Hello,

We build demolition attachments and sell them through dealers. Many of their customers now gut buildings from the inside, where an excavator doesn't fit and nobody should stand under the work. We want our own remote-controlled demolition robot with a hydraulic breaker, and expect to sell 120 a year.

It has to drive through an opening 1.2 m wide and 2.0 m high, over rubble with steel in it, at 2 km/h or more, and up 20° ramps. Ready to work, with its breaker, it may weigh 3,000 kg at most, for trailers and floors. Site cranes will lift it in. The operator may stand 100 m away.

At work the chisel must reach 4.5 m out from the machine's turning centre and 5 m up, on all sides, without moving the machine. The arm must carry tools of up to 270 kg at full reach. The breaker should strike about 250 J a blow. Our other tools hang on two 40 mm pins, 215.5 mm apart, with 136 mm between their ears, and have to fit.

Power is 22 kW from a 400 V three-phase site supply, through a 63 A IEC 60309 connector. There can be no exhaust indoors. Expect full shifts at 35 °C, thick dust, falling concrete and rough handling. An emergency stop on the machine and one on the operator's console must each stop all movement, even if a controller fails.

Our dealers have a welding set, a press and hand tools, so chisels, bushes, hoses and covers must be changed with those. Price matters: this is a middle-of-the-market machine, though a day's standstill costs the user more than a slightly dearer part.

Please send us a design we can build from.

Kind regards

**Design reasoning**

**A narrow machine with a long arm**

The brief pulls two ways. The robot must pass a 1.2 m opening, yet hold 270 kg more than 4 m from its centre. Tracks wide enough to be stable would never fit through the door, and ballast alone, with a fair margin, would break the 3,000 kg limit. So it travels narrow and works wide: four outriggers fold down and lift the tracks 54 mm off the floor. Their feet stand 1.74 m apart across and 2.48 m along.

The worst case is the arm straight out sideways with the heaviest tool. I estimate the arm sections with their cylinders at 147, 120 and 112 kg, the adapter that holds the tool at 30 kg, and the rest of the machine at 2,127 kg. About the line of the feet, arm, adapter and tool tip with 1,510 kg m, and the rest holds with 2,127 × 0.87 = 1,850 kg m. That is a factor of 1.2, before counting the motor and a 115 kg ballast plate behind the slew axis. On its tracks alone the robot couldn't do this, so the legs go down before the arm goes out.

Each leg has a 90 mm cylinder. At 190 bar it pushes 121 kN on a 90 mm lever, which gives 18 kN at the foot. Two diagonal feet carrying the whole machine with its heaviest tool, held close in, need 14 kN each. If the arm then reached out over one of them, that foot would get about 20 kN, more than its cylinder can lift and, by my estimate, enough to bring its bracket to yield. So all four feet must stand firm first; the one under the arm then carries about 14 kN. From 100 m away a hanging foot is easily missed, so load-measuring pins in the leg cylinders' eyes and switches that show the arm folded and facing ahead must keep it so until all four feet have taken load, and the legs down until it is back. The sensors' places, their leads through the slip ring and a lock that still holds when one of them fails have to be worked out. The model that follows has neither this lock nor the stronger lugs, and both hold up its release.

Rubber tracks are quieter, but reinforcing steel cuts them, so I take steel chains. Each travel drive gives 1.7 kN m on a 160 mm pitch radius, so the pair pulls 21 kN. A 20° ramp needs about 12 kN with rolling drag.

**Three arm sections**

A two-part arm with sections of about 1.35 m would reach 5 m up, but its root stays fixed and its weight hangs ahead of the tracks in travel. I use three sections of 795, 1,610 and 885 mm. The first swings from 30° to 140° and carries the elbow from 1,288 mm before the slew axis to just behind it. That feeds the tool without driving and, where there is headroom, brings the weight back for travel. Stretched level, the chisel reaches 1,288 + 1,610 + 885 + 1,540 = 5,323 mm from the slew axis. Upright it reaches 5.6 m.

The shoulder cylinder (110/56) is weakest with the first section at its lowest, where its lever shrinks to 138 mm. There it pulls 134 kN at 190 bar, or 18.5 kN m. The load is (147 × 0.35 + 120 × 1.49 + 112 × 2.74 + 30 × 3.3 + 270 × 3.93) × 9.81 = 16.6 kN m. That leaves 11% for hoses, friction and stronger lugs, so it isn't yet shown to hold. The elbow's smallest figure is 20 kN m against 13, the third section's 11 against 5, and the tool tilt's 5.6 against 2.

The elbow cylinder stands on a toe of the first section, below the shoulder. On the turret instead, its stroke would limit the elbow differently at each shoulder angle.

The sections are welded boxes of S355, with 10 or 12 mm sides and 8 mm webs. At 120 machines a year, castings would need patterns and machining that laser-cut, folded plate avoids. Welding distorts, so pivot tubes and bosses go in first and are bored in line afterwards. The arm's and legs' own joints have 50, 40 and 30 mm pins of alloy steel in greased bronze bushes behind dust seals; the cylinders' eyes sit directly on their pins. At the shoulder, 228 kN from the cylinder at its 240 bar relief puts about 46 MPa on two bushes 50 mm long. A dealer can press new ones in.

**Turning and feeding the turret**

A 780 mm ball ring carries the turret. Both its seats are 25 mm plates, faced after welding, since a ring bolted to a warped seat binds. Two 12 mm cheeks run fore and aft over it as beams and hold the shoulder and the first cylinder. Slewing all round needs a rotary union for the oil and signals to tracks and legs. The supply cable hangs on the turret, so the operator has to turn back before it winds round the machine. The slew motor gives 850 N m × 90/17 = 4.5 kN m, rated 4.0 after losses. At full reach that is only 0.75 kN sideways, enough to aim the chisel but not to pry with it.

The arm stands in a slot down the middle, with the oil tank on one side and the electric cabinet on the other. The motor lies across the rear, where it also serves as ballast. This keeps the body at about 1,480 mm.

A battery would add weight and run down during a shift, so a trailing cable feeds the 22 kW motor, which draws 42 A. The pump gives 60 L/min at 190 bar, which is 19 kW of oil power. Travel at 2.5 km/h takes about 56 L/min. The tank holds 74 L, and the cooler is rated 8 kW, a little over a third of the motor's power.

Either stop button opens a two-channel safety relay. It drops two contactors in series and both valve banks without software. Load-holding valves lock every cylinder.

The hood is vacuum-formed ASA, 4.3 mm thick after forming from 8 mm sheet. Injection tools don't pay at this volume, and laid-up glass-fibre takes more hand work. It needs draft and large radii, and screws to steel brackets. A steel skirt takes the knocks low down, and bars guard the lamps. Hoses rise through trimmed windows in the slot, and pass loops and straps on the arm. The breaker's two end in quick couplings under a guard plate, and from there two more hoses run to the tool.

**The breaker**

Two heads and a barrel, all from 120 mm square bar, are clamped by four tie rods. In the blow, oil at 140 bar acts on 653 mm² above the piston's land and 500 mm² below it, and nitrogen at 27 bar on average on the 48 mm neck. The net force is about 7.0 kN. The nitrogen is charged to about 20 bar at working heat, with the piston right down; a rise of 49 mm squeezes it from 303 to 214 cm³, and so to about 33 bar. The piston can rise 75 mm, but a chisel that is pressed home stands 10 mm into its path, so 65 mm count at most. The reversing signal comes at 49 mm, so the real stroke depends on how fast the valve shifts. The chisel's retainer pin lies beyond the casing, so the chisel is changed in place.

**Building and servicing it**

The chassis is welded, bored, faced and painted, then gets its tracks, legs, ring and union. The turret follows with motor, tank and cabinet, then the arm from the base outward, the hoses, and the hood last. A plugged hole in the deck can be slewed over each inner ring screw to retighten it. A belly hatch opens to the union's hoses, and a latched lid in the roof to the filler and filters.

**Against the brief**

- Opening 1.2 × 2.0 m: met. It is about 1,040 mm wide over the raised feet and 1,480 mm high with the arm laid forward.
- 3,000 kg: not shown yet. I budget 2,570 kg with breaker; adding up the pieces gives nearer 2,680, and some 60 kg of oil in the tank makes it 2,740. Hoses, cables and the stronger lugs must still be added, and the first machine weighed.
- Reach 4.5 m out and 5 m up, all round: met, at 5.3 and 5.6 m.
- 270 kg at full reach: missed until the lugs are stronger and the arm is locked in until all four feet stand firm. The sums hold at 190 bar with all four feet firm, but the shoulder's 11% must also cover hoses, friction and the stronger lugs; if it can't, that cylinder needs a larger bore.
- Tool pins: met for size and spacing. The arm's other locking collars are welded on, but here each of your tools would then need two welded to one ear. So these two stay loose on their pins, held by their bolts alone; wear in the ears is to be tested. The pins are cut for ears 12 mm thick, so the thickness of yours must still be checked.
- 2 km/h: met, at 2.5. The 20° ramp: met for pull, to be tested for grip, as is driving over rubble. The balance on the ramp with the arm folded has to be worked out.
- 250 J: to be tested. If the valve shifts at once, the piston rises only 49 mm. With oil at 120 bar and nitrogen at 12 it would then strike about 160 J, and even the full rise would give 260 J, which leaves only 4% for friction. So the breaker's oil is set to 140 bar, within its valve's 160, and the nitrogen averages 27 bar over the blow. Then even a rise of 49 mm, of which 39 count, gives (154 × 14 + 1,810 × 2.7) × 0.039 = 275 J, with 9% for friction. But the valve's signal to fall back comes 10 mm before the strike, and a shift at once would cost 653 × 14 × 0.01 = 91 J. Its shifting time must go into the sum before release, and the land's groove be moved if need be. The oil lifts with 7.0 kN against 6.0 from the squeezed nitrogen; that costs blows per minute. If the valve shifts late, the piston rises further and strikes harder: over the full 75 mm the nitrogen would average 32 bar and the blow reach (154 × 14 + 1,810 × 3.2) × 0.065 = 517 J, twice what you ask. So the first breaker starts with a low charge, which is raised towards 20 bar only until the blow measures 250 J.
- 22 kW, 400 V, 63 A connector, no exhaust: met.
- 100 m control: the receiver is rated for 150 m, and the pair is to be tested inside concrete buildings. The console is bought with it as its matched transmitter, with a two-channel stop button, since one bought apart might not work both channels of the receiver's stop output.
- Stops: the circuit takes both; to be proved by fault tests, together with the console.
- Full shifts at 35 °C, and dust: to be tested, once the heat of the oil, the hooded motor and the closed cabinet is worked out.
- Falling concrete and rough handling: not shown. The plastic roof needs a drop test, and the radio receiver on top of it a guard that lets its signal through.
- Crane lifting: two eyes, before and behind the centre of gravity; to be load-tested. One is on the arm, so its cylinders may be loaded either way; first it must be settled that their valves lock both ways.
- Dealer repairs: met for chisel, bushes, hoses and covers. The cylinders' eyes have no bushes; they need some, unless their wear life proves long enough.
- Price: not costed; parts and labour must be priced before release.

The weak spots are mine. Where the cylinder lugs blend into the first two arm sections I estimate about 320 MPa at the relief pressure, close under S355's yield, so the first machine gets strain gauges there. A crack there could drop the arm, so these blends also need deeper plate, sized for 355 / 1.5 = 237 MPa and checked for clearance over the arm's whole swing. That covers yield only; the fatigue of edges and welds has to be worked out too. Thicker sides would need 12 × 320 / 237 = 16 mm, and the first section has no room for that between the shoulder cylinder's eye and the fork and cheeks outside. Slewing is weak at full reach. No joint measures its angle, so the operator places the chisel by eye.

design.py (build123d, millimetres) builds the pieces and their assembly, and ends with product, the parts list, where each made piece names the folder of its shop programs. Its other words: bodies: what moves as one, the first standing still; joins: how the copies of a body hold; joints: a tree, each at 0 in the pose drawn; stops: copies that meet at the end of a range; loops: pins that close a linkage; couples: gears, screws, belts and cables; cables: drawn only; order: each copy with the way it comes from, and how far; show: about six seconds of the product at work; slings: cloth or cord fast to two bodies; digs: goes into the ground; yearly: how many are made in a year; spec: the ratings, loads, sizes and flows of such a product; drives: what moves each axis; tools: tool points with their payload. Part 1 of 6:

FILE: design.py
"""Remote-controlled demolition robot, 22 kW, with a hydraulic breaker.

x is the robot's left, -y its front, and the origin lies on the floor under the slew axis.
Plates of the arm and the turret are drawn in side view as (forward, up), and each link along its own length.
"""

import functools
import math
from typing import NamedTuple

from build123d import *


class Eye(NamedTuple):
    """A round end of a plate: the outline runs round this circle."""
    x: float
    y: float
    r: float


class Ram(NamedTuple):
    """A hydraulic cylinder: bore, rod, tube outside, closed length, stroke, pin, eye diameter, width and length of the neck, lengths of the two eyes."""
    bore: float
    rod: float
    tube: float
    closed: float
    stroke: float
    pin: float
    eye: float
    width: float
    neck: float
    foot: float
    head: float


# ---------------------------------------------------------------- sizes
# Fits
PIN_PLAY, BUSH_PRESS, BUSH_CLOSING, WELD_GAP, LEAD_IN = 0.08, 0.09, 0.07, 0.2, 1  # a bush's bore closes as it is pressed in
MAIN_PIN, ARM_PIN, LEG_PIN = 50, 40, 30
PIN_HEAD, PIN_TAIL, LOCK_AT = 6, 26, 14  # a pin's tail stands in a collar on the fork's far side, and a bolt crosses both
COLLARS = {MAIN_PIN: (70, 12, 90), ARM_PIN: (56, 10, 70), LEG_PIN: (46, 10, 60)}  # outside diameter, bolt, its length: 2,000, 1,100 and 830 N m against a drag of 750, 540 and 270
CLIP_TAIL, PIN_FLOAT, CLIP_GROOVE = 10, 2.3, (28.6, 1.6, 1.5)  # under a leg's cover the pin has a circlip DIN 471: groove diameter, width, ring
HEAD_FLAT, PIN_STOP, STOP_ANGLE = 25, (50, 14, 8), -73  # and its square head, clear of the raised leg, lies against a welded stop, good for 490 N m
LEG_SHIM, PIN_SHIM = 42, 2  # DIN 988, under each circlip; picked thinner or thicker to suit the welded fork
BUSHES = {MAIN_PIN: (60, 50), ARM_PIN: (50, 45), LEG_PIN: (38, 35)}  # outside diameter, length
BUSH_SUNK, DUST_SEAL, GREASE_GROOVE = 4.5, 4, (4, 1)  # each bush lies behind a dust seal; its grooves' width and depth
THRUST_WASHERS, THRUST_T = {MAIN_PIN: 80, ARM_PIN: 70, LEG_PIN: 56}, 0.8  # in the 1 mm between tube and fork, picked to suit
NIPPLE, GREASE_WAY, GREASE_DEPTH = 10, 9, 98  # M10x1
CLEAR = {3: 3.4, 5: 5.5, 6: 6.6, 8: 9, 10: 11, 12: 13.5, 16: 17.5}  # clearance holes
HEX = {6: (10, 4, 5.2), 8: (13, 5.3, 6.8), 10: (16, 6.4, 8.4), 12: (18, 7.5, 10.8), 16: (24, 10, 14.8)}  # across flats, head, nut
CLINCH, WASHER_T = 8.75, 3  # hole for a self-clinching nut M6; a washer M16
EDGE_BREAK, HOLD_DOWN = 0.3, CLEAR[5]  # cut edges are broken so much: tumbled, by hand, or on the gantry, screwed down through holes of this size
BEND_R = {2: 3, 3: 6, 4: 8, 5: 10, 6: 14, 8: 18, 10: 24, 12: 36}  # inside radius for each thickness

# Arm skeleton: lengths, and angles above the horizontal
SHOULDER = (600, 770)
ARM1, ARM2, ARM3 = 795, 1610, 885
ARM1_ANGLE, ARM2_ANGLE, ARM3_ANGLE, TOOL_ANGLE = 97, 23.5, -53.5, -144
REACH_FOOT = (320, 750)
ARM1_EAR, ARM1_TOE = (900, 195), (-130, -165)  # the lift cylinder stands on the toe, so its stroke ends the elbow's range at every angle of the shoulder
LIFT_LUG, ELBOW_LUG = (670, -155), (810, -150)
ARM3_HEEL, ARM3_EAR, ROCKER_PIVOT = (136, -176), (20, 185), (780, 0)
ROCKER_RAM, ROCKER_LINK = (190, 119), (269, 88)  # from the rocker's pivot, along the third arm
TOOL_LINK, TOOL_PINS = (47, 209), [(255, -35), (270, 180)]
RANGES = {"shoulder": [-67, 43], "elbow": [-18, 72], "forearm": [-22, 101], "tool tilt": [0, 140], "leg": [0, 100]}

# Arm widths, from the middle plane
TUBE_HALF, FORK_IN, FORK_OUT, NARROW_OUT, LUG_OUT, ARM1_OUT = 80, 81, 105, 68, 80, 78
SIDE_T, WEB_T, ARM3_T, ROCKER_T, ADAPTER_T = 12, 8, 10, 20, 10
MAIN_TUBE, WRIST_TUBE, FORK_SPIGOT, LUG_SPIGOT = 84, 72, 72, 60
ARM1_FACE, ARM1_WEB, ARM1_THROAT = 56, (55, 820), (620, 64, 450)  # the webs run on past the elbow's tube, and the ear grows out of the box in a wide blend
ARM2_STEPS, ARM2_TOP, ARM2_EDGE, LUG_BLEND = (135, 260, 1270, 1385), 44, 55, 220
ARM2_BELLY = ((90, -52), (1450, -36))
SHELF, SHELF_HALF, BULKHEAD_AT, COUPLING_X = (1140, 1445), 175, 1250, 130
BULKHEAD_STUD, BULKHEAD_NUT, SWIVEL_SEAT, HOSE_END = 40, 10, 20, 88  # the swivel nut seats on the stud's end, 4 mm short of the lock nut
HOSE_END_AT = BULKHEAD_AT - BULKHEAD_STUD + SWIVEL_SEAT
STRAP_AT, STRAP, POST, POST_OFF = 410, (30, 5), (16, 86), 52  # the hose guide: the strap's width and thickness, a post's diameter and length
LOOP_AT, LOOP_D, LOOP_OUT, LOOP_HALF, LOOP_R = 470, 12, 46, 58, 20  # on the first arm
ARM_EYE, TURRET_EYE, EYE_T, EYE_PLATE = 560, 1340, 20, (120, 15)  # a sling's two legs take the robot before and behind its centre of gravity, and high above it
ARM3_TOP, ARM3_BELLY = ((860, 46), (50, 46)), ((70, -66), (860, -46))  # both run on past the rockers' tube
CLAMP_AT, CLAMP_SCREWS = (487, -5), 48
GUARD_T, GUARD_TOP, OUTER_GUARD, INNER_GUARD, GUARD_SCREWS = 3, 76, 490, 480, (92, -50, 15)

# Cylinders
REACH_RAM = Ram(110, 56, 126, 695, 470, ARM_PIN, 88, 68, 58, 160, 130)
LIFT_RAM = Ram(90, 56, 110, 902, 690, ARM_PIN, 84, 60, 60, 80, 110)
ELBOW_RAM = Ram(90, 50, 104, 600, 400, ARM_PIN, 80, 60, 58, 110, 110)
TILT_RAM = Ram(80, 45, 92, 595, 365, ARM_PIN, 76, 60, 66, 112, 144)
LEG_RAM = Ram(90, 45, 102, 490, 320, LEG_PIN, 58, 40, 36, 106, 132)
PISTON, RAM_BASE = 36, 14
HOLDING_VALVES = {REACH_RAM: (330, 1), LIFT_RAM: (590, 1), ELBOW_RAM: (420, -1), TILT_RAM: (420, -1), LEG_RAM: (330, -1)}  # where the block starts along the tube, and on which side
RAM_PORT, RAM_PORT_OFF, RAM_FITTING = (16, 1.5, 15), (20, 13.5), 62  # ISO 6149 thread; its place over the tube and beside the middle; a fitting's length
LIFT_BOOT, ELBOW_BOOT = (675, 1007, 168, 12), (490, 576, 146, 7)  # from, end of the folds, diameter, folds
CUFF, ROD_COLLAR = 14, 10  # the rod's cuff sits on the eye's round neck, so much thicker than the rod, and stays 5 mm off the gland of the closed cylinder

# Adapter and breaker, along the chisel from the wrist pin
ADAPTER_WIDE, ADAPTER_NARROW, ADAPTER_STEP = 96, 67, (115, 180)
TOOL_AXIS, FLANGE_AT, FLANGE_T, FLANGE_HALF, FLANGE_BOLTS = 70, 379, 15, 122, (101, 100)
GUSSET_T, GUSSET_OFF, CASING_T, CASING_END = 10, 53, 15, 1008
CELL, TIE_OFF, TIE_ROD, TIE_LENGTH = 120, 43, 16, 460
CASING_SHIM = 1  # the cell slides into its casing with this play on each side, and shims picked to suit then take it up
CASING_IN = CELL / 2 + CASING_SHIM
BACK_HEAD, BARREL, FRONT_HEAD, CELL_END = 420, 550, 830, 1150  # where each block starts
CHISEL, CHISEL_TOP, CHISEL_TIP, CHISEL_FLOAT, CHISEL_BUSH = 53, 935, 1540, 35, 70
CHISEL_NECK, NECK_LENGTH, FLAT_SPARE = 43, 36.5, 5  # the shoulder under the neck seats in the thrust ring, and the retainer pin is then free
RETAINER, RETAINER_AT, RETAINER_OFF, RETAINER_HALF = 20, 1030, 29, 45.5  # beyond the casing, so that the chisel is changed in place
SIDE_BOLTS, SIDE_BOLT_OFF, CROSS_BOLT, PORT_AT, PORT_OFF = (912, 958), 40, (544, 0), 690, 50
FIT_BOLT, FIT_DEPTH = (17, 25, 45), 11  # DIN 610 M16: shank, its length, whole length; the eight shanks dowel the front head to the casing, good for 18 kN m without friction
PISTON_NECK, LAND, PISTON_SHANK, DRIVE_BORE, GAS_BORE, GAS_DEPTH = 48, 56, 50, 74, 68, 100
HOLDER, HOLDER_SPIGOT, HOLDER_RINGS, RING_GROOVE = 80, 16, (-10, 6, 28), (75.2, 4)
NECK_CUPS, SHANK_CUPS, CUP_GROOVE = (-11, 2), (240, 253, 266), (10, 8)  # the shank has a buffer ring, a seal and a wiper
NECK_RELIEF, SHANK_RELIEF, RELIEF_GROOVE = 15, 231, (4, 5)  # a groove before each pack of seals drains to return: what it adds to the bore, width
SEAL_HOLDER, DRIVE_ROOM, LAND_END, PISTON_STROKE = 40, 75, 215, 75  # from the barrel's top
PISTON_ENDS, PISTON_LAND, PISTON_GROOVE = (-17, 360), 100, (133, 180)

# Tracks
TRACK_X, TRACK_Z, SPROCKET_Y, TRACK_PITCH, TRACK_LINKS, TEETH = 393, 258, 660, 90, 41, 11
SHOE, RAIL, TRACK_BUSH, LINK_IN, LINK_OUT = 230, 30, 22, 17, 42
PITCH_R = TRACK_PITCH / 2 / math.sin(math.pi / TEETH)
WHEELBASE = (TRACK_LINKS - TEETH) * TRACK_PITCH / 2
IDLER_Y = SPROCKET_Y - WHEELBASE
FRAME_HALF, FRAME_T, FRAME_Z, FRAME_Y = 85, 6, (155, 360), (-745, 345)
ROLLERS, ROLLER_Z, GUIDE_Y, GUIDE_Z, GUIDE_T = (-370, -80, 225), 179, (-660, -390), 30, 15
HATCH, HATCH_SCREWS, YOKE_END, YOKE_PLAY, BULKHEAD_Y, ADJUSTER_Z = (-140, 280), 58, -515, 0.6, -102, 280
MOUNT_OFF, MOUNT_T, DRIVE_BODY, DRIVE_PCD, HUB, HUB_PCD, SPROCKET_T = 80, 20, 150, 184, 180, 208, 20
MOUNT_EDGES, MOUNT_BOX = (-105, 115), 137  # two gussets and a slanted web close a box between the drive mount and the end plate
CHAIN_GUIDE, CHASSIS_HALF = 48, 260  # the chain may stray 7 mm, and its shoes then still pass the chassis top by 11
DIAPHRAGM_T, DIAPHRAGM_LOW, ADJUSTER_HOLE, ARCH = 12, 165, 64, (48, 57, 242)  # behind each web of a cross beam; an arch passes the recoil spring and a roller

# Chassis and outriggers
BOX_OUT, BOX_T, BOX_Z, TOP_T, BEAMS, BEAM_Z, BEAM = 165, 10, (240, 455), 15, (-280, 200), 295, (120, 80, 6)
LEG_ROOT, LEG_Y, LEG_Z, LEG_SPLAY = 282, (-1080, 1190), 319, 10
LEG_FOOT_PIN, LEG_RAM_PIN, LEG_END, LEG_HEEL = (585, -178), (-145, 168), 660, (526, -268)
LEG_HALF, LEG_T, LEG_TOP, LEG_BELLY_START = 75, 8, ((660, -147), (262, 92)), (50, -85)
BRACKET_HALF, BRACKET_T, BRACKET_Z, LEG_SPIGOT, LEG_TUBE, LEG_RING = 64, 10, (-60, 110), 46, 60, 12
LEG_BELLY_REACH = 65  # the belly runs on so far, to under the root pin, and carries the foot's drag into the fork
BRACKET_TOP, BRACKET_NOTCH = 125, 20  # the bracket's top reaches so far to each side, to under the cylinders' lugs; the radius at a lug's root
BRACKET_TIE, TIE_WINDOW = 255, (-60, 128, 60, 208, 15)  # two plates, in line with a bracket's floor and top, reach so far into the chassis; the legs' hoses pass the lower one
LEG_END_PLAY = 1.2  # more than the 1 mm by which the welded fork may come out narrow
LEG_TUBE_HALF, THRUST_PLAY = LEG_HALF - LEG_T - THRUST_T - LEG_END_PLAY / 2, FORK_IN - TUBE_HALF - THRUST_T
COVER_AT, COVER_SLOPE, COVER_TOP, COVER_TAIL, COVER_HALF, COVER_SCREWS = (258, 104), 19, 212, -194, 80, 16
BELLY_SCREWS = [(x, y) for x in (165, 285, 405) for y in (-52, 52)]
BLADE_LUGS, LOWER_VALVE_Y, LOWER_VALVE_BOLTS, CHASSIS_HATCH = (-165, -112), -660, (95, 120), (135, 165)
BLADE_EYE = (-16, 158)  # for a dozer blade's top link, in the middle of each bracket
BELLY_HATCH_Y, BELLY_HATCH, BELLY_HATCH_T = -30, (115, 160), 6  # under the rotary union: its hoses and its lead are fitted through this opening

# Slew ring
DRUM, DRUM_WALL, FLANGE_Z, FLANGE_BORE, DECK_Z, DECK_T = 508, 10, (521, 546), 500, 605, 25
SEAT_DEPTH, SEAT_PLAY = 3, 0.1  # both seats are faced after welding, and their rims are the races' pilots
RING_OUT, RING_BALLS, RING_BOLTS, RING_PCD, RING_HEIGHT, RACE_STEP = 780, 680, 24, (620, 740), 58, 7
MODULE, RING_TEETH, PINION_TEETH, PINION_FACE, BACKLASH = 6, 90, 17, 54, 0.5
SPLINES, PINION_BORE, SPLINE_TIP, SPLINE_WIDTH = 8, 36, 42, 7  # ISO 14, 8 x 36 x 42
PINION_X = -MODULE * (RING_TEETH - PINION_TEETH) / 2
PINION_Z, SLEW_PILOT, SLEW_PCD, UNION, UNION_PCD = 546, 125, 160, 130, (164, 105)
UNION_HEAD, UNION_TOP, ARM_T, TORQUE_PIN = 80, 745, 8, (0, 125)  # the union's spindle floats in the deck, and a forked arm turns it
ACCESS, ACCESS_ANGLE = 36, 240  # the turret slews this hole over each screw of the inner race
UNION_HOLE, UNION_SEAL, SUMP_DRAINS = UNION + 10, 9, (195, 105)  # a wiper closes the deck round the spindle, and the pedestal drains on both sides of the chassis
GEAR_GREASE = [(-251, 102), (-435, 102)]  # two holes in the deck, joined by a grease line: over the ring's teeth beside the pinion, and over a nipple under the right edge
FLOOR, RING_Z = DECK_Z + DECK_T, FLANGE_Z[1] - SEAT_DEPTH

# Hood
HOOD_X, SLOT_X, HOOD_FRONT, HOOD_REAR, HOOD_SEAM = 480, 140, (-850, 785), 745, 667
HOOD_LEAN, HOOD_DRAFT, HOOD_R, HOOD_WALL = 10.5, 3, 80, 4.3  # the wall as it is formed from 8 mm sheet
HOOD_CORNER, HOOD_CREASE, HOOD_LOW, COVER_LOW, HOOD_STEP = 445, 420, 697, 650, (-486, -298)
ROOF_R, ROOF_APEX = 6500, (400, 700, 1460)
RECESS, RECESS_DEPTH, RECESS_BLEND = [(-270, 795, 25), (575, 800, 30), (575, 1258, 30), (60, 1250, 3000), (-340, 1208, 25), (-400, 915, 25)], 7, 25
WINDOW_X, WINDOW_UP, WINDOW_BACK, BARS, BAR_D = 203, (95, 325), (235, 350), 11, 5
GAUGE_Y, GAUGE_Z, GAUGE_SLOT = 310, (1030, 1160), 90
HOOD_SCREWS, FRAME_SCREWS = [(-350, 790), (180, 728)], [(635, 735), (630, 1025), (625, 1305)]
COVER_HOLES, SLEEVE_HOLE, SLEEVE_FLANGE = [(x, z) for x in (-340, 340) for z in (700, 1290)], 12, 1
VENT_Y, VENT_Z = (255, 525), range(840, 1051, 30)  # before the motor's fan, in the right hood
ROOF_BRACKETS, ROOF_BRACKET, ROOF_SCREW, WALL_SCREWS = (-750, -440, 0, 250, 560), (110, 50, 48, 4), 30, (14, -32)  # along y; reach, width, depth, thickness
LAMP, LAMP_X, LAMP_DEPTH, LAMP_SIDE, LAMP_BACK, LAMP_HALF, LAMP_SCREWS = 140, 318, 72, 398, 385, 135, (38, 65)
SKIRT_T, SKIRT_FOOT, SKIRT_END, SLOT_BACK, BACK_T, WALL_T = 4, -685, 595, 312, 6, 3
SKIRT_LUG, SKIRT_LUGS = (24, 30, 8), (-340, -50, 420)  # tapped lugs, by which bolts from under the deck draw the skirt down
HOSE_WINDOW, CLIP_SCREW = [(-735, 850, 30), (-300, 850, 30), (-300, 1270, 30), (-520, 1270, 200), (-795, 1225, 30)], (643, 676)
TRAY_Y, TRAY_OUT, TRAY_SCREWS = (-400, -30), 340, (60, 310)
SERVICE_AT, SERVICE_HALF, SERVICE_LAP, SERVICE_T = (322, 280), (66, 230), 14, 2  # a latched lid in the left roof, over the oil filler and both filters
LATCH_IN, LATCH_BODY, LATCH_NUT, LATCH_REACH = 18, 18, 8, 45  # the latches' flanged nuts stand in the opening's corners, and so locate the lid

# Inside the body
CHEEK_FOOT, CHEEK_TAIL, TOE_NOTCH = 660, 830, (505, 110)  # the cheeks are beams right across the slew ring; the first arm's toe swings through the deck between them
CHEEK_WINDOWS = [(175, 655, 265, 740), (-45, 655, 45, 745)]  # for the hoses that cross the deck, and for the union's
MOTOR_AT, MOTOR_FEET, MOUNT_H, BOX_TURN = (218, 530, 840), (121, 279), 30, 30  # frame 180L; 96 mm are free before its fan, and 58 behind the pump
PUMP_PORTS, SUCTION_BOLTS, PRESSURE_BOLTS, ELBOW_DROP = (145, 78), (34.95, 17.85), (26.2, 13.1), 47  # along the pump and from its axis; SAE J518, 1 1/2 and 1 inch
STANDS, STAND_T, STAND_FLANGE, STAND_X, STAND_TOP, STAND_BOLTS = (-189, 263), 6, 80, (150, 445), 995, 110
TANK_Y, TANK_Z, TANK_H, TANK_T, TANK_LID, TANK_FILTER, TANK_FILLER = (-260, 335), 790, 440, 3, 6, 250, (25, 105)  # 74 L; the gauge reads from 41 to 63 L; the filler stands on the cleaning cover, under the service lid
BAFFLE_Y, BAFFLE_H, CLEANING_Y, CLEANING_HOLE, CLEANING_T, TANK_GASKET = 60, 220, 30, (90, 115), 6, (2, 1.7)  # the gasket free and squeezed
SUCTION_AT, SPIGOT_T, TANK_BOSS = (22, -50), 28, (44, 15)
DRAIN_AT, TRAVEL_DRAIN_AT, PUMP_DRAIN_AT = (105, -228), (-62, 85), (-34, 210)  # two in the floor, and one in the rear wall under the lowest oil level
CABINET_Y, CABINET_H, CABINET_T, RIM_T, RIM_WIDTH, LID_SCREWS = (-260, 300), 260, 3, 6, 30, (137, 250)
GASKET, GASKET_WIDTH, LID_GAP = 3, 10, 2  # the foam is squeezed by a third
VALVE_AT, VALVE_BOLTS, RETURN_CLAMP_AT = (300, -525), (85, 140), (-230, -470)
BALLAST_Y, BALLAST_T, BALLAST_BOLTS = (470, 730), 60, [(x, y) for x in (-390, 390) for y in (520, 660)]
CABLE_CLAMP_AT, CABLE_CLAMP_DEPTH = (-250, 665), 15
COOLER_Z, COOLER_BOLTS, INLET_AT, STOP_AT, INLET_SCREWS = 1180, (265, 110), (-335, 1180), (345, 1150), 42
INLET_HALF, INLET_BOX, BOX_WALL = 53, 110, 3  # the back box closes the inlet's terminals in
GEAR = {"Circuit breaker": ((-68, -178), (80, 110, 90)), "Contactor": ((-68, -30), (55, 120, 125)), "Soft starter": ((-58, 170), (100, 200, 160)),
        "Power supply": ((80, -145), (70, 130, 125)), "Fuse holder": ((90, 241), (40, 60, 45)), "Safety relay": ((-14, -25), (45, 100, 115)),
        "Line contactor": ((8, -170), (55, 120, 125))}  # place on the cabinet's floor, size
ISOLATOR_AT, ISOLATOR_SCREWS, ISOLATOR_SHAFT, ISOLATOR_WINDOW = (GEAR["Circuit breaker"][0][1], 52), 30, (8, 52), 90  # the circuit breaker's handle, on the cabinet's side, in a window of the right hood
BOARD, BOARD_AT, BOARD_HOLES, STANDOFF, SOCKET_H = (110, 150, 1.6), (54, 118), (50, 70), 12, 10
GEAR_FOOT, GLANDS, EARTH_AT, DECK_EARTH, RECEIVER_LEADS = 14, [(-70, 205), (0, 205), (70, 205)], (40, -5), (-260, 140), [(118, 1250), (92, 1250)]
PLUGS = {"supply": (-45, -50), "lamps": (-45, -30), "fan": (-45, -10), "coil": (-45, 10), "starter": (-45, 30), "line coil": (-45, 50), "safety feed": (5, 8), "safety return": (26, 0),
         "receiver": (45, -43), "arm valve": (45, -10), "chassis valve": (45, 17), "sensors": (45, 44)}  # sockets on the board

# ---------------------------------------------------------------- drawing aids

def polar(r, angle, about=(0, 0)):
    return (about[0] + r * math.cos(math.radians(angle)), about[1] + r * math.sin(math.radians(angle)))


def turned(point, angle, about=(0, 0)):
    """A point of a link that starts at about and points along angle."""
    return polar(point[1], angle + 90, polar(point[0], angle, about))


def heading(a, b):
    return math.degrees(math.atan2(b[1] - a[1], b[0] - a[0]))


def circle_of(count, d, start=0.0):
    return [polar(d / 2, start + 360 * k / count) for k in range(count)]


def four(x, y, about=(0, 0)):
    return [(about[0] + i * x, about[1] + j * y) for i in (-1, 1) for j in (-1, 1)]


def oblong(x0, y0, x1, y1, r=0):
    return [(x0, y0, r), (x1, y0, r), (x1, y1, r), (x0, y1, r)]


def mirrored(half):
    """A whole outline from its half at positive x, given from bottom to top."""
    return [*half, *(Eye(-p.x, p.y, p.r) if isinstance(p, Eye) else (-p[0], *p[1:]) for p in reversed(half))]


def run(points, closed=True):
    """Lines and arcs, anticlockwise, through corners (x, y), rounded corners (x, y, radius) and Eyes."""
    reach = [p.r if isinstance(p, Eye) else 0 for p in points]
    count, lines = len(points), []
    for k in range(count if closed else count - 1):
        a, b, ra, rb = points[k], points[(k + 1) % count], reach[k], reach[(k + 1) % count]
        way = heading(a, b) - math.degrees(math.asin((rb - ra) / math.dist(a[:2], b[:2])))
        lines.append([polar(ra, way - 90, a), polar(rb, way - 90, b), way])
    arcs = {}
    for k in range(0 if closed else 1, len(lines)):
        p, before, after = points[k], lines[k - 1], lines[k]
        turn = (after[2] - before[2]) % 360
        if reach[k]:
            arcs[k] = polar(p.r, before[2] - 90 + turn / 2, p)
        elif len(p) > 2 and p[2]:
            turn -= 360 * (turn > 180)
            side, back = math.copysign(90, turn), p[2] * math.tan(math.radians(abs(turn) / 2))
            before[1], after[0] = polar(-back, before[2], p), polar(back, after[2], p)
            arcs[k] = polar(p[2], before[2] - side + turn / 2, polar(p[2], before[2] + side, before[1]))
    edges = []
    for k, (a, b, _) in enumerate(lines):
        if k in arcs:
            edges.append(Edge.make_three_point_arc(lines[k - 1][1], arcs[k], a))
        if math.dist(a, b) > 1e-6:
            edges.append(Edge.make_line(a, b))
    return Wire(edges)


def shape(points):
    """The face inside an outline."""
    face = Face(run(points))
    return face if face.normal_at().Z > 0 else -face


def slot(a, b, width):
    return [Eye(*a, width / 2), Eye(*b, width / 2)]


def prism(points, plane, start, end):
    return Solid.extrude(plane.offset(start) * shape(points), plane.z_dir * (end - start))


def plate(outline, thickness, holes=(), windows=()):
    """A flat plate from z = 0 up; holes: (diameter, centres); windows: outlines."""
    with BuildPart() as part:
        with BuildSketch():
            if isinstance(outline, list):
                add(shape(outline))
            else:
                Circle(outline / 2)
            for d, centres in holes:
                with Locations(*centres):
                    Circle(d / 2, mode=Mode.SUBTRACT)
            for window in windows:
                add(shape(window), mode=Mode.SUBTRACT)
        extrude(amount=thickness)
    return part.part


def folded(section, thickness, plane, keep, cuts=(), radius=None):
    """Sheet folded along the normal of plane. section is one face of it, with the metal on its left; keep and cuts trim it."""
    corners = [section[0]]
    for a, b, c in zip(section, section[1:], section[2:]):
        corners.append((*b, (radius or BEND_R[thickness]) + thickness * ((heading(b, c) - heading(a, b)) % 360 < 180)))
    skin = Shell([Face.extrude(plane.offset(-2000) * edge, plane.z_dir * 4000) for edge in run([*corners, section[-1]], False).edges()])
    left = plane.from_local_coords(polar(1, heading(*section[:2]) + 90)) - plane.origin
    return thickened(skin, thickness, plane.from_local_coords(section[0]), left, keep, cuts)


def pieces_of(result):
    return list(result.faces()) if result else []


def thickened(skin, thickness, point, way, keep, cuts=()):
    """Trims a folded skin and gives it its thickness, toward way at point."""
    faces = [kept for face in skin.faces() for kept in pieces_of(face & keep)]
    skin = Shell([kept for face in faces for kept in (pieces_of(face.cut(*cuts)) if cuts else [face])])
    flat = min(skin.faces().filter_by(GeomType.PLANE), key=lambda f: abs((f.center() - point).dot(f.normal_at())) + 1 - abs(f.normal_at().dot(way)))
    with BuildPart() as part:
        add(Solid.thicken(skin, math.copysign(thickness, flat.normal_at().dot(way))))
    return part.part


def revolved(profile):
    """A round piece about z, from its half section (radius, z)."""
    with BuildPart() as part:
        with BuildSketch(Plane.XZ):
            add(shape(profile))
        revolve(axis=Axis.Z)
    return part.part


def rod(d, start, way, length):
    return Solid.make_cylinder(d / 2, length, Plane(origin=start, z_dir=way))


def drilled(d, depth):
    """A hole from z = 0 down, with the drill's point below its depth."""
    return revolved([(0, -depth - 0.3 * d), (d / 2, -depth), (d / 2, 0), (0, 0)])


def block(x0, x1, y0, y1, z0, z1):
    return Solid.make_box(x1 - x0, y1 - y0, z1 - z0, Plane((x0, y0, z0)))


def hexagon(flats, z0, z1):
    return prism(circle_of(6, flats / math.cos(math.pi / 6)), Plane.XY, z0, z1)


def built(adds, cuts=()):
    """A piece from the solids that are added and those that are then cut away."""
    with BuildPart() as part:
        add(list(adds))
        if cuts:
            add(list(cuts), mode=Mode.SUBTRACT)
    return part.part


def other_hand(part, about):
    with BuildPart() as hand:
        add(part.mirror(about))
    return hand.part


def sleeve(bore, outside, z0, z1, edge=LEAD_IN):
    r, R = bore / 2, outside / 2
    return revolved([(r + edge, z0), (R - edge, z0), (R, z0 + edge), (R, z1 - edge), (R - edge, z1), (r + edge, z1), (r, z1 - edge), (r, z0 + edge)])


def strip(a, b, half, thickness, **more):
    """A cross plate that reaches from a to b in side view."""
    return plate(oblong(0, -half, math.dist(a, b), half), thickness, **more)


UP, DOWN, X, Y = (0, 0, 1), (0, 0, -1), (1, 0, 0), (0, 1, 0)
XZ = Plane(origin=(0, 0, 0), x_dir=X, z_dir=(0, -1, 0))
ZY = Plane(origin=(0, 0, 0), x_dir=UP, z_dir=(-1, 0, 0))  # a link's cross section: across, up
SIDE = Location(Plane(origin=(0, 0, 0), x_dir=(0, -1, 0), z_dir=(-1, 0, 0)))  # forward, up, right
LOBE = Plane(origin=(0, *HOOD_FRONT), x_dir=X, z_dir=(0, *polar(1, 90 + HOOD_LEAN)))  # left, back, up the leaning front
CORNER = Plane(origin=LOBE.origin, x_dir=LOBE.x_dir + LOBE.y_dir, z_dir=LOBE.x_dir - LOBE.y_dir)  # looks at the lobe's corner

# The pins of the arm in side view
ELBOW = polar(ARM1, ARM1_ANGLE, SHOULDER)
KNUCKLE = polar(ARM2, ARM2_ANGLE, ELBOW)
WRIST = polar(ARM3, ARM3_ANGLE, KNUCKLE)
ROCKER = turned(ROCKER_PIVOT, ARM3_ANGLE, KNUCKLE)
LINK_ENDS = (turned(ROCKER_LINK, ARM3_ANGLE, ROCKER), turned(TOOL_LINK, TOOL_ANGLE, WRIST))
REACH_ENDS = (REACH_FOOT, turned(ARM1_EAR, ARM1_ANGLE, SHOULDER))
LIFT_ENDS = (turned(ARM1_TOE, ARM1_ANGLE, SHOULDER), turned(LIFT_LUG, ARM2_ANGLE, ELBOW))
ELBOW_ENDS = (turned(ELBOW_LUG, ARM2_ANGLE, ELBOW), turned(ARM3_HEEL, ARM3_ANGLE, KNUCKLE))
TILT_ENDS = (turned(ARM3_EAR, ARM3_ANGLE, KNUCKLE), turned(ROCKER_RAM, ARM3_ANGLE, ROCKER))
LEG_ENDS = (LEG_RAM_PIN, LEG_FOOT_PIN)


# ---------------------------------------------------------------- standard parts

def make_bolt(d, length):
    """ISO 4017."""
    flats, head, _ = HEX[d]
    return built([hexagon(flats, 0, head), rod(d, (0, 0, 0), DOWN, length)])


def make_nut(d):
    """ISO 4032."""
    flats, _, height = HEX[d]
    return built([hexagon(flats, 0, height)], [rod(d, (0, 0, 0), UP, height)])


def make_lock_nut(d):
    """ISO 7040, with its nylon collar."""
    flats, _, height = HEX[d]
    top = {6: 7, 10: 11.4, 12: 14.4, 16: 19.6}[d]
    return built([hexagon(flats, 0, height), revolved([(0, height), (0.47 * flats, height), (0.4 * flats, top), (0, top)])], [rod(d, (0, 0, 0), UP, top)])


def make_button_screw(d, length):
    """ISO 7380."""
    head = {3: 5.7, 5: 9.5, 6: 10.5, 8: 14}[d] / 2
    screw = revolved([(0, -length), (d / 2, -length), (d / 2, 0), (head, 0), (head, 0.15 * d), (0.7 * head, 0.55 * d, 0.3 * d), (0, 0.55 * d)])
    return built([screw], [hexagon(0.62 * d, 0.2 * d, d)])


def make_clinch_nut():
    """M6, self-clinching; its shank lies below z = 0."""
    return revolved([(3, -0.9), (4.35, -0.9), (4.35, 0), (5.5, 0), (5.5, 4), (3, 4)])


def make_cover_sleeve():
    """Takes a screw's squeeze off the plastic; its flange lies on z = 0."""
    return revolved([(3.2, -HOOD_WALL), (5.5, -HOOD_WALL), (5.5, 0), (9, 0), (9, SLEEVE_FLANGE), (3.2, SLEEVE_FLANGE)])


def make_toothed_washer():
    """DIN 6798 A, M6, pressed flat."""
    return plate(11, 0.7, [(6.4, [(0, 0)])])


def make_grommet():
    """For a 16 mm hole in the slot's back, which lies from z = 0 up."""
    return revolved([(4, -2), (8.5, -2), (8.8, 0), (8, 0), (8, BACK_T), (11, BACK_T), (11, BACK_T + 2), (4, BACK_T + 2)])


def edge_trim(opening, thickness):
    """A rubber channel round an opening in a panel that lies from z = 0 up; its lips are drawn as they spring in."""
    lip, wall, grip, rim = 7, 2, 0.15, run(opening)
    layer = lambda wire, start, end: Solid.extrude(Face(wire), (0, 0, end - start)).translate((0, 0, start))
    return built([layer(rim.offset_2d(lip), -wall, grip), layer(rim, grip, thickness - grip), layer(rim.offset_2d(lip), thickness - grip, thickness + wall)], [layer(rim.offset_2d(-wall), -wall, thickness + wall)])


P_CLIP_D = 12  # diameter of the cable, pipe or hose that it holds
P_CLIP_W = 15  # width of the steel band
P_CLIP_T = 1  # thickness of the band
P_CLIP_LINER = 1.8  # thickness of the rubber under the band
P_CLIP_BEND = 1.5  # inner radius of the upper leg's bend
P_CLIP_HOLE = 6.4  # screw hole
P_CLIP_HX = 15.0  # from the bundle's axis to the screw
P_CLIP_END = 22.5  # from the bundle's axis to the legs' end
P_CLIP_RUN = 6.25  # straight rubber on the lower leg
P_CLIP_ARC = 288  # how far the rubber goes round the loop
P_CLIP_WIDE = 17.4  # width over the rubber


def make_p_clip_band():
    r, b = P_CLIP_D / 2 + P_CLIP_LINER + P_CLIP_T / 2, P_CLIP_BEND + P_CLIP_T / 2  # to the middle of the band: the loop, the upper leg's bend
    zl, zu = r + P_CLIP_T / 2, 1.5 * P_CLIP_T + 0.2
    fall = math.asin((zl - zu - b) / (r + b))
    xb = (r + b) * math.cos(fall)
    deg = math.degrees(fall)
    with BuildPart() as band:
        with BuildLine(Plane.XZ) as path:
            Line((P_CLIP_END, P_CLIP_T / 2), (0, P_CLIP_T / 2))
            CenterArc((0, zl), r, -90, -270 - deg)
            CenterArc((xb, zu + b), b, 180 - deg, 90 + deg)
            Line((xb, zu), (P_CLIP_END, zu))
        with BuildSketch(Plane(origin=(P_CLIP_END, 0, P_CLIP_T / 2), x_dir=(0, 1, 0), z_dir=(-1, 0, 0))):
            Rectangle(P_CLIP_W, P_CLIP_T)
        sweep(path=path.line)
        with Locations((P_CLIP_HX, 0)):
            Cylinder(P_CLIP_HOLE / 2, 10, mode=Mode.SUBTRACT)
        fillet(band.edges().filter_by(Axis.Z).group_by(Axis.X)[-1], 0.4 * P_CLIP_W)  # the legs' rounded ends
    return band.part


def make_p_clip_liner():
    r = P_CLIP_D / 2 + P_CLIP_LINER  # the band's inside
    zl = r + P_CLIP_T
    with BuildPart() as liner:
        with BuildSketch(Plane.YZ) as channel:  # a channel that grips the band's edges
            with Locations((0, (P_CLIP_T + P_CLIP_LINER - 0.8) / 2)):
                Rectangle(P_CLIP_WIDE, P_CLIP_T + P_CLIP_LINER + 0.8)
            with Locations((0, P_CLIP_T / 2)):
                Rectangle(P_CLIP_W + 0.1, P_CLIP_T + 0.1, mode=Mode.SUBTRACT)
            with Locations((0, -0.5)):
                Rectangle(P_CLIP_W - 4, 1.2, mode=Mode.SUBTRACT)
        extrude(amount=P_CLIP_RUN)
        revolve(channel.sketch, axis=Axis((0, 0, zl), (0, 1, 0)), revolution_arc=P_CLIP_ARC)
        split(bisect_by=Plane.XY)  # the screw presses the lips flat on the face below
    return liner.part


def make_circlip(d):
    """DIN 471, sprung into its groove."""
    groove, _, thick = CLIP_GROOVE
    with BuildPart() as ring:
        with BuildSketch():
            with Locations((0, 0.02 * d)):
                Circle(groove / 2 + 0.09 * d)
            with Locations((0, -groove / 2)):
                Rectangle(16, 0.27 * d)
            Circle(groove / 2, mode=Mode.SUBTRACT)
            with Locations((0, -groove / 2)):
                Rectangle(5, d / 2, mode=Mode.SUBTRACT)
        extrude(amount=thick)
    return ring.part


def make_shim(d):
    """DIN 988."""
    return plate(LEG_SHIM, PIN_SHIM, [(d + 0.1, [(0, 0)])])


def make_dowel(d, length):
    """ISO 2338."""
    r = d / 2
    return revolved([(0, 0), (r - 0.5, 0), (r, 0.5), (r, length - 0.5), (r - 0.5, length), (0, length)])


def make_washer():
    """ISO 7089, M16."""
    return plate(30, WASHER_T, [(17, [(0, 0)])])


def make_grease_nipple():
    """DIN 71412 A, M10x1, under its dust cap."""
    return built([rod(NIPPLE, (0, 0, 0), DOWN, 5.5), hexagon(11, 0, 3), revolved([(0, 3), (3, 3), (3, 5), (5.5, 5), (5.5, 11, 3), (0, 11)])])


def make_pin_nipple():
    """Its dust cap hangs on a strap."""
    return built([make_grease_nipple(), block(4, 18, -1.5, 1.5, 5.5, 7), rod(5, (18, 0, 4.5), UP, 3.5)])


def make_tool_nipple():
    """DIN 3405 A, M10x1: almost flush, where falling rubble would knock a cap off."""
    return built([rod(NIPPLE, (0, 0, 0), DOWN, 5.5), hexagon(11, 0, 3)], [revolved([(0, 1), (1, 1), (3.5, 3), (0, 3)])])


# ---------------------------------------------------------------- pins, bushes and bosses

def pin(d, half, head, tail, cuts):
    """A headed pin between faces at z = -half and half, with a grease way."""
    r, top, end = (d - PIN_PLAY) / 2, half + PIN_HEAD, -half - tail
    with BuildPart() as part:
        add(revolved([(0, end), (r - 1.5, end), (r, end + 1.5), (r, half - 3), (r - 0.5, half - 3), (r - 0.5, half), (head / 2, half), (head / 2, top - 1), (head / 2 - 1, top), (0, top)]))
        depth = min(GREASE_DEPTH, top + 8)
        add(revolved([(0, top - depth), (GREASE_WAY / 2, top - depth + 1.64), (GREASE_WAY / 2, top - 9), (NIPPLE / 2, top - 9), (NIPPLE / 2, top), (0, top)]), mode=Mode.SUBTRACT)
        add([rod(5, (0, 0, top - depth + 8), X, d), *cuts], mode=Mode.SUBTRACT)
    return part.part


def lock_hole(d, face=0):
    return rod(CLEAR[COLLARS[d][1]], (-d, 0, face - LOCK_AT), X, 2 * d)


def bolted_pin(d, half, head):
    return pin(d, half, head, PIN_TAIL, [lock_hole(d, -half)])


PINS = {"Main pin": (MAIN_PIN, FORK_OUT, 68), "Long pin": (ARM_PIN, FORK_OUT, 56), "Short pin": (ARM_PIN, LUG_OUT, 52), "Wrist pin": (ARM_PIN, ADAPTER_WIDE, 52),
        "Leg pin": (LEG_PIN, LEG_HALF + LEG_RING, 44), "Leg ram pin": (LEG_PIN, BRACKET_HALF + 1, 66)}


def make_main_pin():
    return bolted_pin(*PINS["Main pin"])


def make_long_pin():
    return bolted_pin(*PINS["Long pin"])


def make_short_pin():
    return bolted_pin(*PINS["Short pin"])


def make_wrist_pin():
    return bolted_pin(*PINS["Wrist pin"])


def make_leg_pin():
    return bolted_pin(*PINS["Leg pin"])


def make_leg_ram_pin():
    (d, half, head), (root, width, _) = PINS["Leg ram pin"], CLIP_GROOVE
    flats = [Rot(0, 0, 90 * k) * block(HEAD_FLAT, head, -head, head, half, half + PIN_HEAD) for k in range(4)]
    return pin(d, half, head, CLIP_TAIL, [revolved(groove(d, root, -half - PIN_FLOAT - width, width)), *flats])


def make_pin_stop():
    length, width, thickness = PIN_STOP
    return plate(oblong(0, -length / 2, width, length / 2, 2), thickness)


def collar(d):
    return built([sleeve(d, COLLARS[d][0], -PIN_TAIL, 0)], [lock_hole(d)])


def make_main_collar():
    return collar(MAIN_PIN)


def make_arm_collar():
    return collar(ARM_PIN)


def make_leg_collar():
    return collar(LEG_PIN)


def bush(d):
    """Grease comes from the room between two bushes along a straight groove, and spreads by a ring groove."""
    (outside, length), (width, depth) = BUSHES[d], GREASE_GROOVE
    grooves = [revolved(groove(d, d + 2 * depth, -(length + width) / 2, width)), block(0, d / 2 + depth / 2, -width / 2, width / 2, -length, 0)]
    return built([sleeve(d + BUSH_CLOSING, outside + BUSH_PRESS, -length, 0)], grooves)


def make_main_bush():
    return bush(MAIN_PIN)


def make_wrist_bush():
    return bush(ARM_PIN)


def make_leg_bush():
    return bush(LEG_PIN)


def make_dust_seal(d):
    """Stands on its bush at z = 0. Its lip points outward, so that old grease gets out and grit can't get in; drawn free."""
    r, R = d / 2, BUSHES[d][0] / 2 + 0.2
    return revolved([(r + 0.6, 0), (R - 0.4, 0), (R, 0.5), (R, DUST_SEAL - 0.5), (R - 1.2, DUST_SEAL - 0.5), (R - 1.2, 1.5), (r + 1.8, 1.5), (r + 0.8, DUST_SEAL), (r - 0.4, DUST_SEAL), (r + 0.6, 1.5)])


def make_thrust_washer(d):
    return plate(THRUST_WASHERS[d], THRUST_T, [(d + 0.3, [(0, 0)])])


def boss(bore, ring, proud, spigot, length):
    """Its ring stands on the plate at z = 0, and its spigot passes through."""
    r, R, S, e = bore / 2, ring / 2, spigot / 2, LEAD_IN
    return revolved([(r + e, -length), (S - e, -length), (S, e - length), (S, 0), (R, 0), (R, proud - e), (R - e, proud), (r + e, proud), (r, proud - e), (r, e - length)])


def make_fork_boss():
    return boss(MAIN_PIN, 100, FORK_OUT - FORK_IN - SIDE_T, FORK_SPIGOT, SIDE_T)


def make_lug_boss():
    return boss(ARM_PIN, 82, LUG_OUT - NARROW_OUT, LUG_SPIGOT, SIDE_T)


def make_toe_boss():
    return boss(ARM_PIN, 82, LUG_OUT - ARM1_OUT, LUG_SPIGOT, ARM1_OUT - LIFT_RAM.foot / 2 - 1)


def make_rocker_boss():
    return boss(ARM_PIN, 76, FORK_OUT - FORK_IN - ROCKER_T, LUG_SPIGOT, ROCKER_T)


def make_rocker_ram_boss():
    return boss(ARM_PIN, 76, FORK_OUT - FORK_IN - ROCKER_T, LUG_SPIGOT, FORK_IN + ROCKER_T - TILT_RAM.head / 2 - 1)


def make_adapter_boss():
    return boss(ARM_PIN, 72, ADAPTER_WIDE - ADAPTER_T - FORK_IN, LUG_SPIGOT - 4, ADAPTER_T)


def eye_sleeve(bore, outside, face, eye):
    """Reaches from the face under the pin's head in to a cylinder's eye."""
    return sleeve(bore, outside, eye / 2 + 1 - face, 0)


def make_ear_sleeve():
    return eye_sleeve(ARM_PIN, LUG_SPIGOT, LUG_OUT, REACH_RAM.head)


def make_guard_sleeve():
    return eye_sleeve(ARM_PIN, LUG_SPIGOT, LUG_OUT, TILT_RAM.foot)


def make_leg_boss():
    return boss(LEG_PIN, 66, LEG_RING, LEG_SPIGOT, LEG_T)


def make_bracket_sleeve():
    return eye_sleeve(LEG_PIN, LEG_SPIGOT, BRACKET_HALF + 1, LEG_RAM.foot)


def make_main_tube():
    return sleeve(BUSHES[MAIN_PIN][0], MAIN_TUBE, -TUBE_HALF, TUBE_HALF)


def make_wrist_tube():
    return sleeve(BUSHES[ARM_PIN][0], WRIST_TUBE, -TUBE_HALF, TUBE_HALF)


def make_adapter_tube():
    return sleeve(ARM_PIN, LUG_SPIGOT, -ADAPTER_NARROW, ADAPTER_NARROW)


def make_leg_tube():
    return sleeve(BUSHES[LEG_PIN][0], LEG_TUBE, -LEG_TUBE_HALF, LEG_TUBE_HALF)


# ---------------------------------------------------------------- cylinders: pins along z, rod along x

def ram_eye(ram, x, way, neck, length, booted=False):
    """A cross tube that fills its fork, so that the pin is sheared and hardly bent; under a bellows its neck is round."""
    ends = sorted((x, x + way * neck))
    stem = rod(ram.rod + ROD_COLLAR, (ends[0], 0, 0), X, neck) if booted else block(*ends, -0.38 * ram.eye, 0.38 * ram.eye, -ram.width / 2, ram.width / 2)
    return built([rod(ram.eye, (x, 0, -length / 2), UP, length), stem], [rod(ram.pin, (x, 0, -length), UP, 2 * length)])


def barrel(ram, adds=(), cuts=()):
    start, end, r = ram.eye / 2 + 2, ram.closed - ram.neck - 2, ram.tube / 2
    tube = revolved([(0, start), (r - 6, start), (r, start + 6), (r, end - 3), (r - 3, end), (ram.rod / 2 + 0.05, end), (ram.rod / 2 + 0.05, start + RAM_BASE + PISTON + ram.stroke),
                     (ram.bore / 2, start + RAM_BASE + PISTON + ram.stroke), (ram.bore / 2, start + RAM_BASE), (0, start + RAM_BASE)])
    at, side = HOLDING_VALVES[ram]
    near, far = sorted((side * (ram.bore / 2 + 2), side * (r + 36)))
    return built([tube.rotate(Axis.Y, 90), ram_eye(ram, 0, 1, start + 2, ram.foot), block(at, at + 62, near, far, -26, 26), *adds], cuts)


def ram_ports(ram):
    """The two ports of the load-holding valve, which face the cylinder's base."""
    at, side = HOLDING_VALVES[ram]
    return [(at, side * (ram.tube / 2 + RAM_PORT_OFF[0]), k * RAM_PORT_OFF[1]) for k in (-1, 1)]


def piped_barrel(ram, adds=(), cuts=()):
    """With the valve's cartridge and ports, and a steel pipe from the valve to the base."""
    (at, side), start, r = HOLDING_VALVES[ram], ram.eye / 2 + 30, ram.tube / 2
    out, aside = polar(1, 42)
    way = Vector(0, side * out, -aside)
    base, top = (Vector(x, 0, 0) + way * (r + 8) for x in (start, at + 30))
    pipe = [rod(12, base, X, top.X - start), *(rod(20, end - way * 12, way, 21) for end in (base, top)), rod(14, top, (0, side * 8, 24), 26)]
    cartridge = Pos(at + 48, side * (r + 23), -26) * Rot(180, 0, 0) * built([hexagon(22, 0, 10), rod(16, (0, 0, 0), UP, 22), hexagon(12, 22, 28)])
    return barrel(ram, [*pipe, cartridge, *adds], [*(rod(RAM_PORT[0], port, X, RAM_PORT[2]) for port in ram_ports(ram)), *cuts])


def make_ram_fitting():
    """Stud M16x1.5 with the crimped end of a DN10 hose."""
    return built([rod(16, (0, 0, 0), DOWN, 11), hexagon(22, 0, 8), rod(14, (0, 0, 8), UP, 4), hexagon(22, 12, 26), rod(21, (0, 0, 26), UP, RAM_FITTING - 26)])

def ram_rod(ram, adds=(), cuts=(), booted=False):
    """Drawn closed."""
    tail = ram.eye / 2 + 2 + RAM_BASE
    return built([rod(ram.bore - 0.1, (tail, 0, 0), X, PISTON), rod(ram.rod, (tail, 0, 0), X, ram.closed - ram.neck + 2 - tail), ram_eye(ram, ram.closed, -1, ram.neck, ram.head, booted), *adds], cuts)


def make_reach_barrel():
    return barrel(REACH_RAM)


def make_reach_rod():
    return ram_rod(REACH_RAM)


def make_lift_barrel():
    return piped_barrel(LIFT_RAM)


def make_lift_rod():
    return ram_rod(LIFT_RAM, booted=True)


def make_elbow_barrel():
    return piped_barrel(ELBOW_RAM)


def make_elbow_rod():
    return ram_rod(ELBOW_RAM, booted=True)


def guard_pad(x, start, top):
    """A pad on a cylinder with two tapped holes for a guard."""
    return [block(x - 12, x + 12, start, top, -26, 26)], [rod(8, (x, top, z), (0, -1, 0), 16) for z in (-GUARD_SCREWS[2], GUARD_SCREWS[2])]


def make_tilt_barrel():
    pad, holes = guard_pad(GUARD_SCREWS[0], TILT_RAM.bore / 2 + 1, GUARD_TOP - GUARD_T)
    end = TILT_RAM.closed - TILT_RAM.neck - 5
    return piped_barrel(TILT_RAM, [*pad, sleeve(TILT_RAM.bore, TILT_RAM.tube + 10, end - 30, end, 2).rotate(Axis.Y, 90)], holes)


def make_tilt_rod():
    return ram_rod(TILT_RAM, *guard_pad(TILT_RAM.closed + GUARD_SCREWS[1], 20, GUARD_TOP - 2 * GUARD_T - 1))


COVER_PAD = Rot(0, 0, -heading(*LEG_ENDS)) * Pos(0, COVER_TOP - LEG_RAM_PIN[1])  # level when the leg is down


def make_leg_barrel():
    pad = COVER_PAD * block(-26, 26, -26, 0, -LEG_RAM.width / 2, LEG_RAM.width / 2)
    return barrel(LEG_RAM, [pad], [COVER_PAD * rod(8, (x, 0, 0), (0, -1, 0), 16) for x in (-COVER_SCREWS, COVER_SCREWS)])


def make_leg_rod():
    return ram_rod(LEG_RAM)


def cuff_end(ram, ends):
    return math.dist(*ends) - ram.eye / 2 - 1


def bellows(ram, ends, start, last, d, folds):
    """Coated cloth along z, with a cuff on the tube and a cuff on the neck of the rod's eye; its folds close over the tube."""
    wall, squeeze, neck, end = 1.5, 0.2, (ram.rod + ROD_COLLAR) / 2, cuff_end(ram, ends)
    step = (last - start - CUFF) / (2 * folds)
    inner = [(ram.tube / 2 - squeeze, start), (ram.tube / 2 - squeeze, start + CUFF)]
    inner += [((d / 2 - wall if k % 2 else ram.tube / 2 + 4), start + CUFF + k * step) for k in range(1, 2 * folds + 1)]
    outer = [(r + (wall + 2 * squeeze if k < 2 else 4), z) for k, (r, z) in enumerate(inner)]
    return revolved([*outer, (neck + wall, end - CUFF), (neck + wall, end), (neck - squeeze, end), (neck - squeeze, end - CUFF - wall), *reversed(inner)])


def make_lift_bellows():
    return bellows(LIFT_RAM, LIFT_ENDS, *LIFT_BOOT)


def make_elbow_bellows():
    return bellows(ELBOW_RAM, ELBOW_ENDS, *ELBOW_BOOT)


def make_band_clamp(d):
    """A worm-drive band round a cuff on that diameter."""
    return built([sleeve(d + 3, d + 5, 1, 12, 0.2), block(d / 2 + 2, d / 2 + 10, -10, 10, 1, 12)])


# ---------------------------------------------------------------- first arm

def seat(d):
    """The hole in a plate for a boss or tube that is welded in."""
    return d + WELD_GAP


def make_first_arm_side():
    outline = [Eye(0, 0, 64), Eye(*ARM1_TOE, 52), (430, -64, 300), Eye(ARM1, 0, 64), Eye(*ARM1_EAR, 52), ARM1_THROAT]
    return plate(outline, SIDE_T, [(seat(MAIN_TUBE), [(0, 0), (ARM1, 0)]), (seat(LUG_SPIGOT), [ARM1_EAR, ARM1_TOE])])


def make_first_arm_web():
    return strip((ARM1_WEB[0], 0), (ARM1_WEB[1], 0), ARM1_OUT - SIDE_T, WEB_T)


# ---------------------------------------------------------------- second arm

def arm2_inside():
    """The inner face of a side plate, which steps out to a fork at each end."""
    a, b, c, d = ARM2_STEPS
    return [(-100, FORK_IN), (a, FORK_IN), (b, NARROW_OUT - SIDE_T), (c, NARROW_OUT - SIDE_T), (d, FORK_IN), (ARM2 + 100, FORK_IN)]


ARM2_HOLD_DOWNS = [(STRAP_AT, -POST_OFF), (BULKHEAD_AT - 3, -20)]  # a strap post and the couplings' bulkhead are welded over these holes
SHELF_HOLD_DOWNS = [(60, 0), (SHELF[1] - SHELF[0] - 60, 0)]  # over the arm's top


def make_second_arm_right_side():
    outline = [Eye(0, 0, 62), (125, -56, 100), (260, -80, 200), (500, -75, LUG_BLEND), Eye(*LIFT_LUG, 55), (895, -208, 50), (1010, -68, LUG_BLEND), (1480, -50, 300),
               Eye(ARM2, 0, 62), (1490, ARM2_EDGE, 100), (560, ARM2_EDGE, 300), (110, 72, 150)]
    holes = [(FORK_SPIGOT, (0, 0)), (FORK_SPIGOT, (ARM2, 0)), (LUG_SPIGOT, LIFT_LUG), (LUG_SPIGOT, ELBOW_LUG)]
    cuts = [*(rod(seat(d), (*at, 0), UP, 200) for d, at in holes), *(rod(HOLD_DOWN, (*at, 0), UP, 200) for at in ARM2_HOLD_DOWNS)]
    return folded(arm2_inside(), SIDE_T, XZ, prism(outline, Plane.XY, 0, 200), cuts)


def make_second_arm_left_side():
    return other_hand(make_second_arm_right_side(), Plane.XY)


def arm2_web(start, end):
    radii = (BEND_R[SIDE_T], BEND_R[SIDE_T] + SIDE_T, BEND_R[SIDE_T] + SIDE_T, BEND_R[SIDE_T])
    edge = [(0, FORK_IN), *((u - start, z, r) for (u, z), r in zip(arm2_inside()[1:5], radii)), (end - start, FORK_IN)]
    return plate([*((p[0], -p[1], *p[2:]) for p in edge), *reversed(edge)], WEB_T)


def make_second_arm_top():
    return arm2_web(110, 1495)


def make_second_arm_belly():
    return arm2_web(ARM2_BELLY[0][0], ARM2_BELLY[1][0])


def make_coupling_shelf():
    return plate(oblong(0, -SHELF_HALF, SHELF[1] - SHELF[0], SHELF_HALF, 20), 6, [(HOLD_DOWN, SHELF_HOLD_DOWNS)])


def make_coupling_bulkhead():
    return plate([(NARROW_OUT, -45), (SHELF_HALF - 5, -45, 35), (SHELF_HALF - 5, ARM2_EDGE), (110, ARM2_EDGE), (110, 14, 20), (NARROW_OUT, 14)], 6, [(27.5, [(COUPLING_X, 0)])])


LOOP_PATH = [(0, -LOOP_HALF), (LOOP_OUT, -LOOP_HALF, LOOP_R), (LOOP_OUT, LOOP_HALF, LOOP_R), (0, LOOP_HALF)]


def make_hose_loop():
    with BuildPart() as loop:
        with BuildSketch(Plane(origin=(0, -LOOP_HALF, 0), z_dir=X)):
            Circle(LOOP_D / 2)
        sweep(path=run(LOOP_PATH, False))
    return loop.part


POST_PLACES, POST_DEPTH = [(STRAP_AT, k * POST_OFF) for k in (-1, 1)], 17


def make_strap_post():
    return built([rod(POST[0], (0, 0, 0), UP, POST[1])], [rod(8, (0, 0, POST[1]), DOWN, POST_DEPTH)])
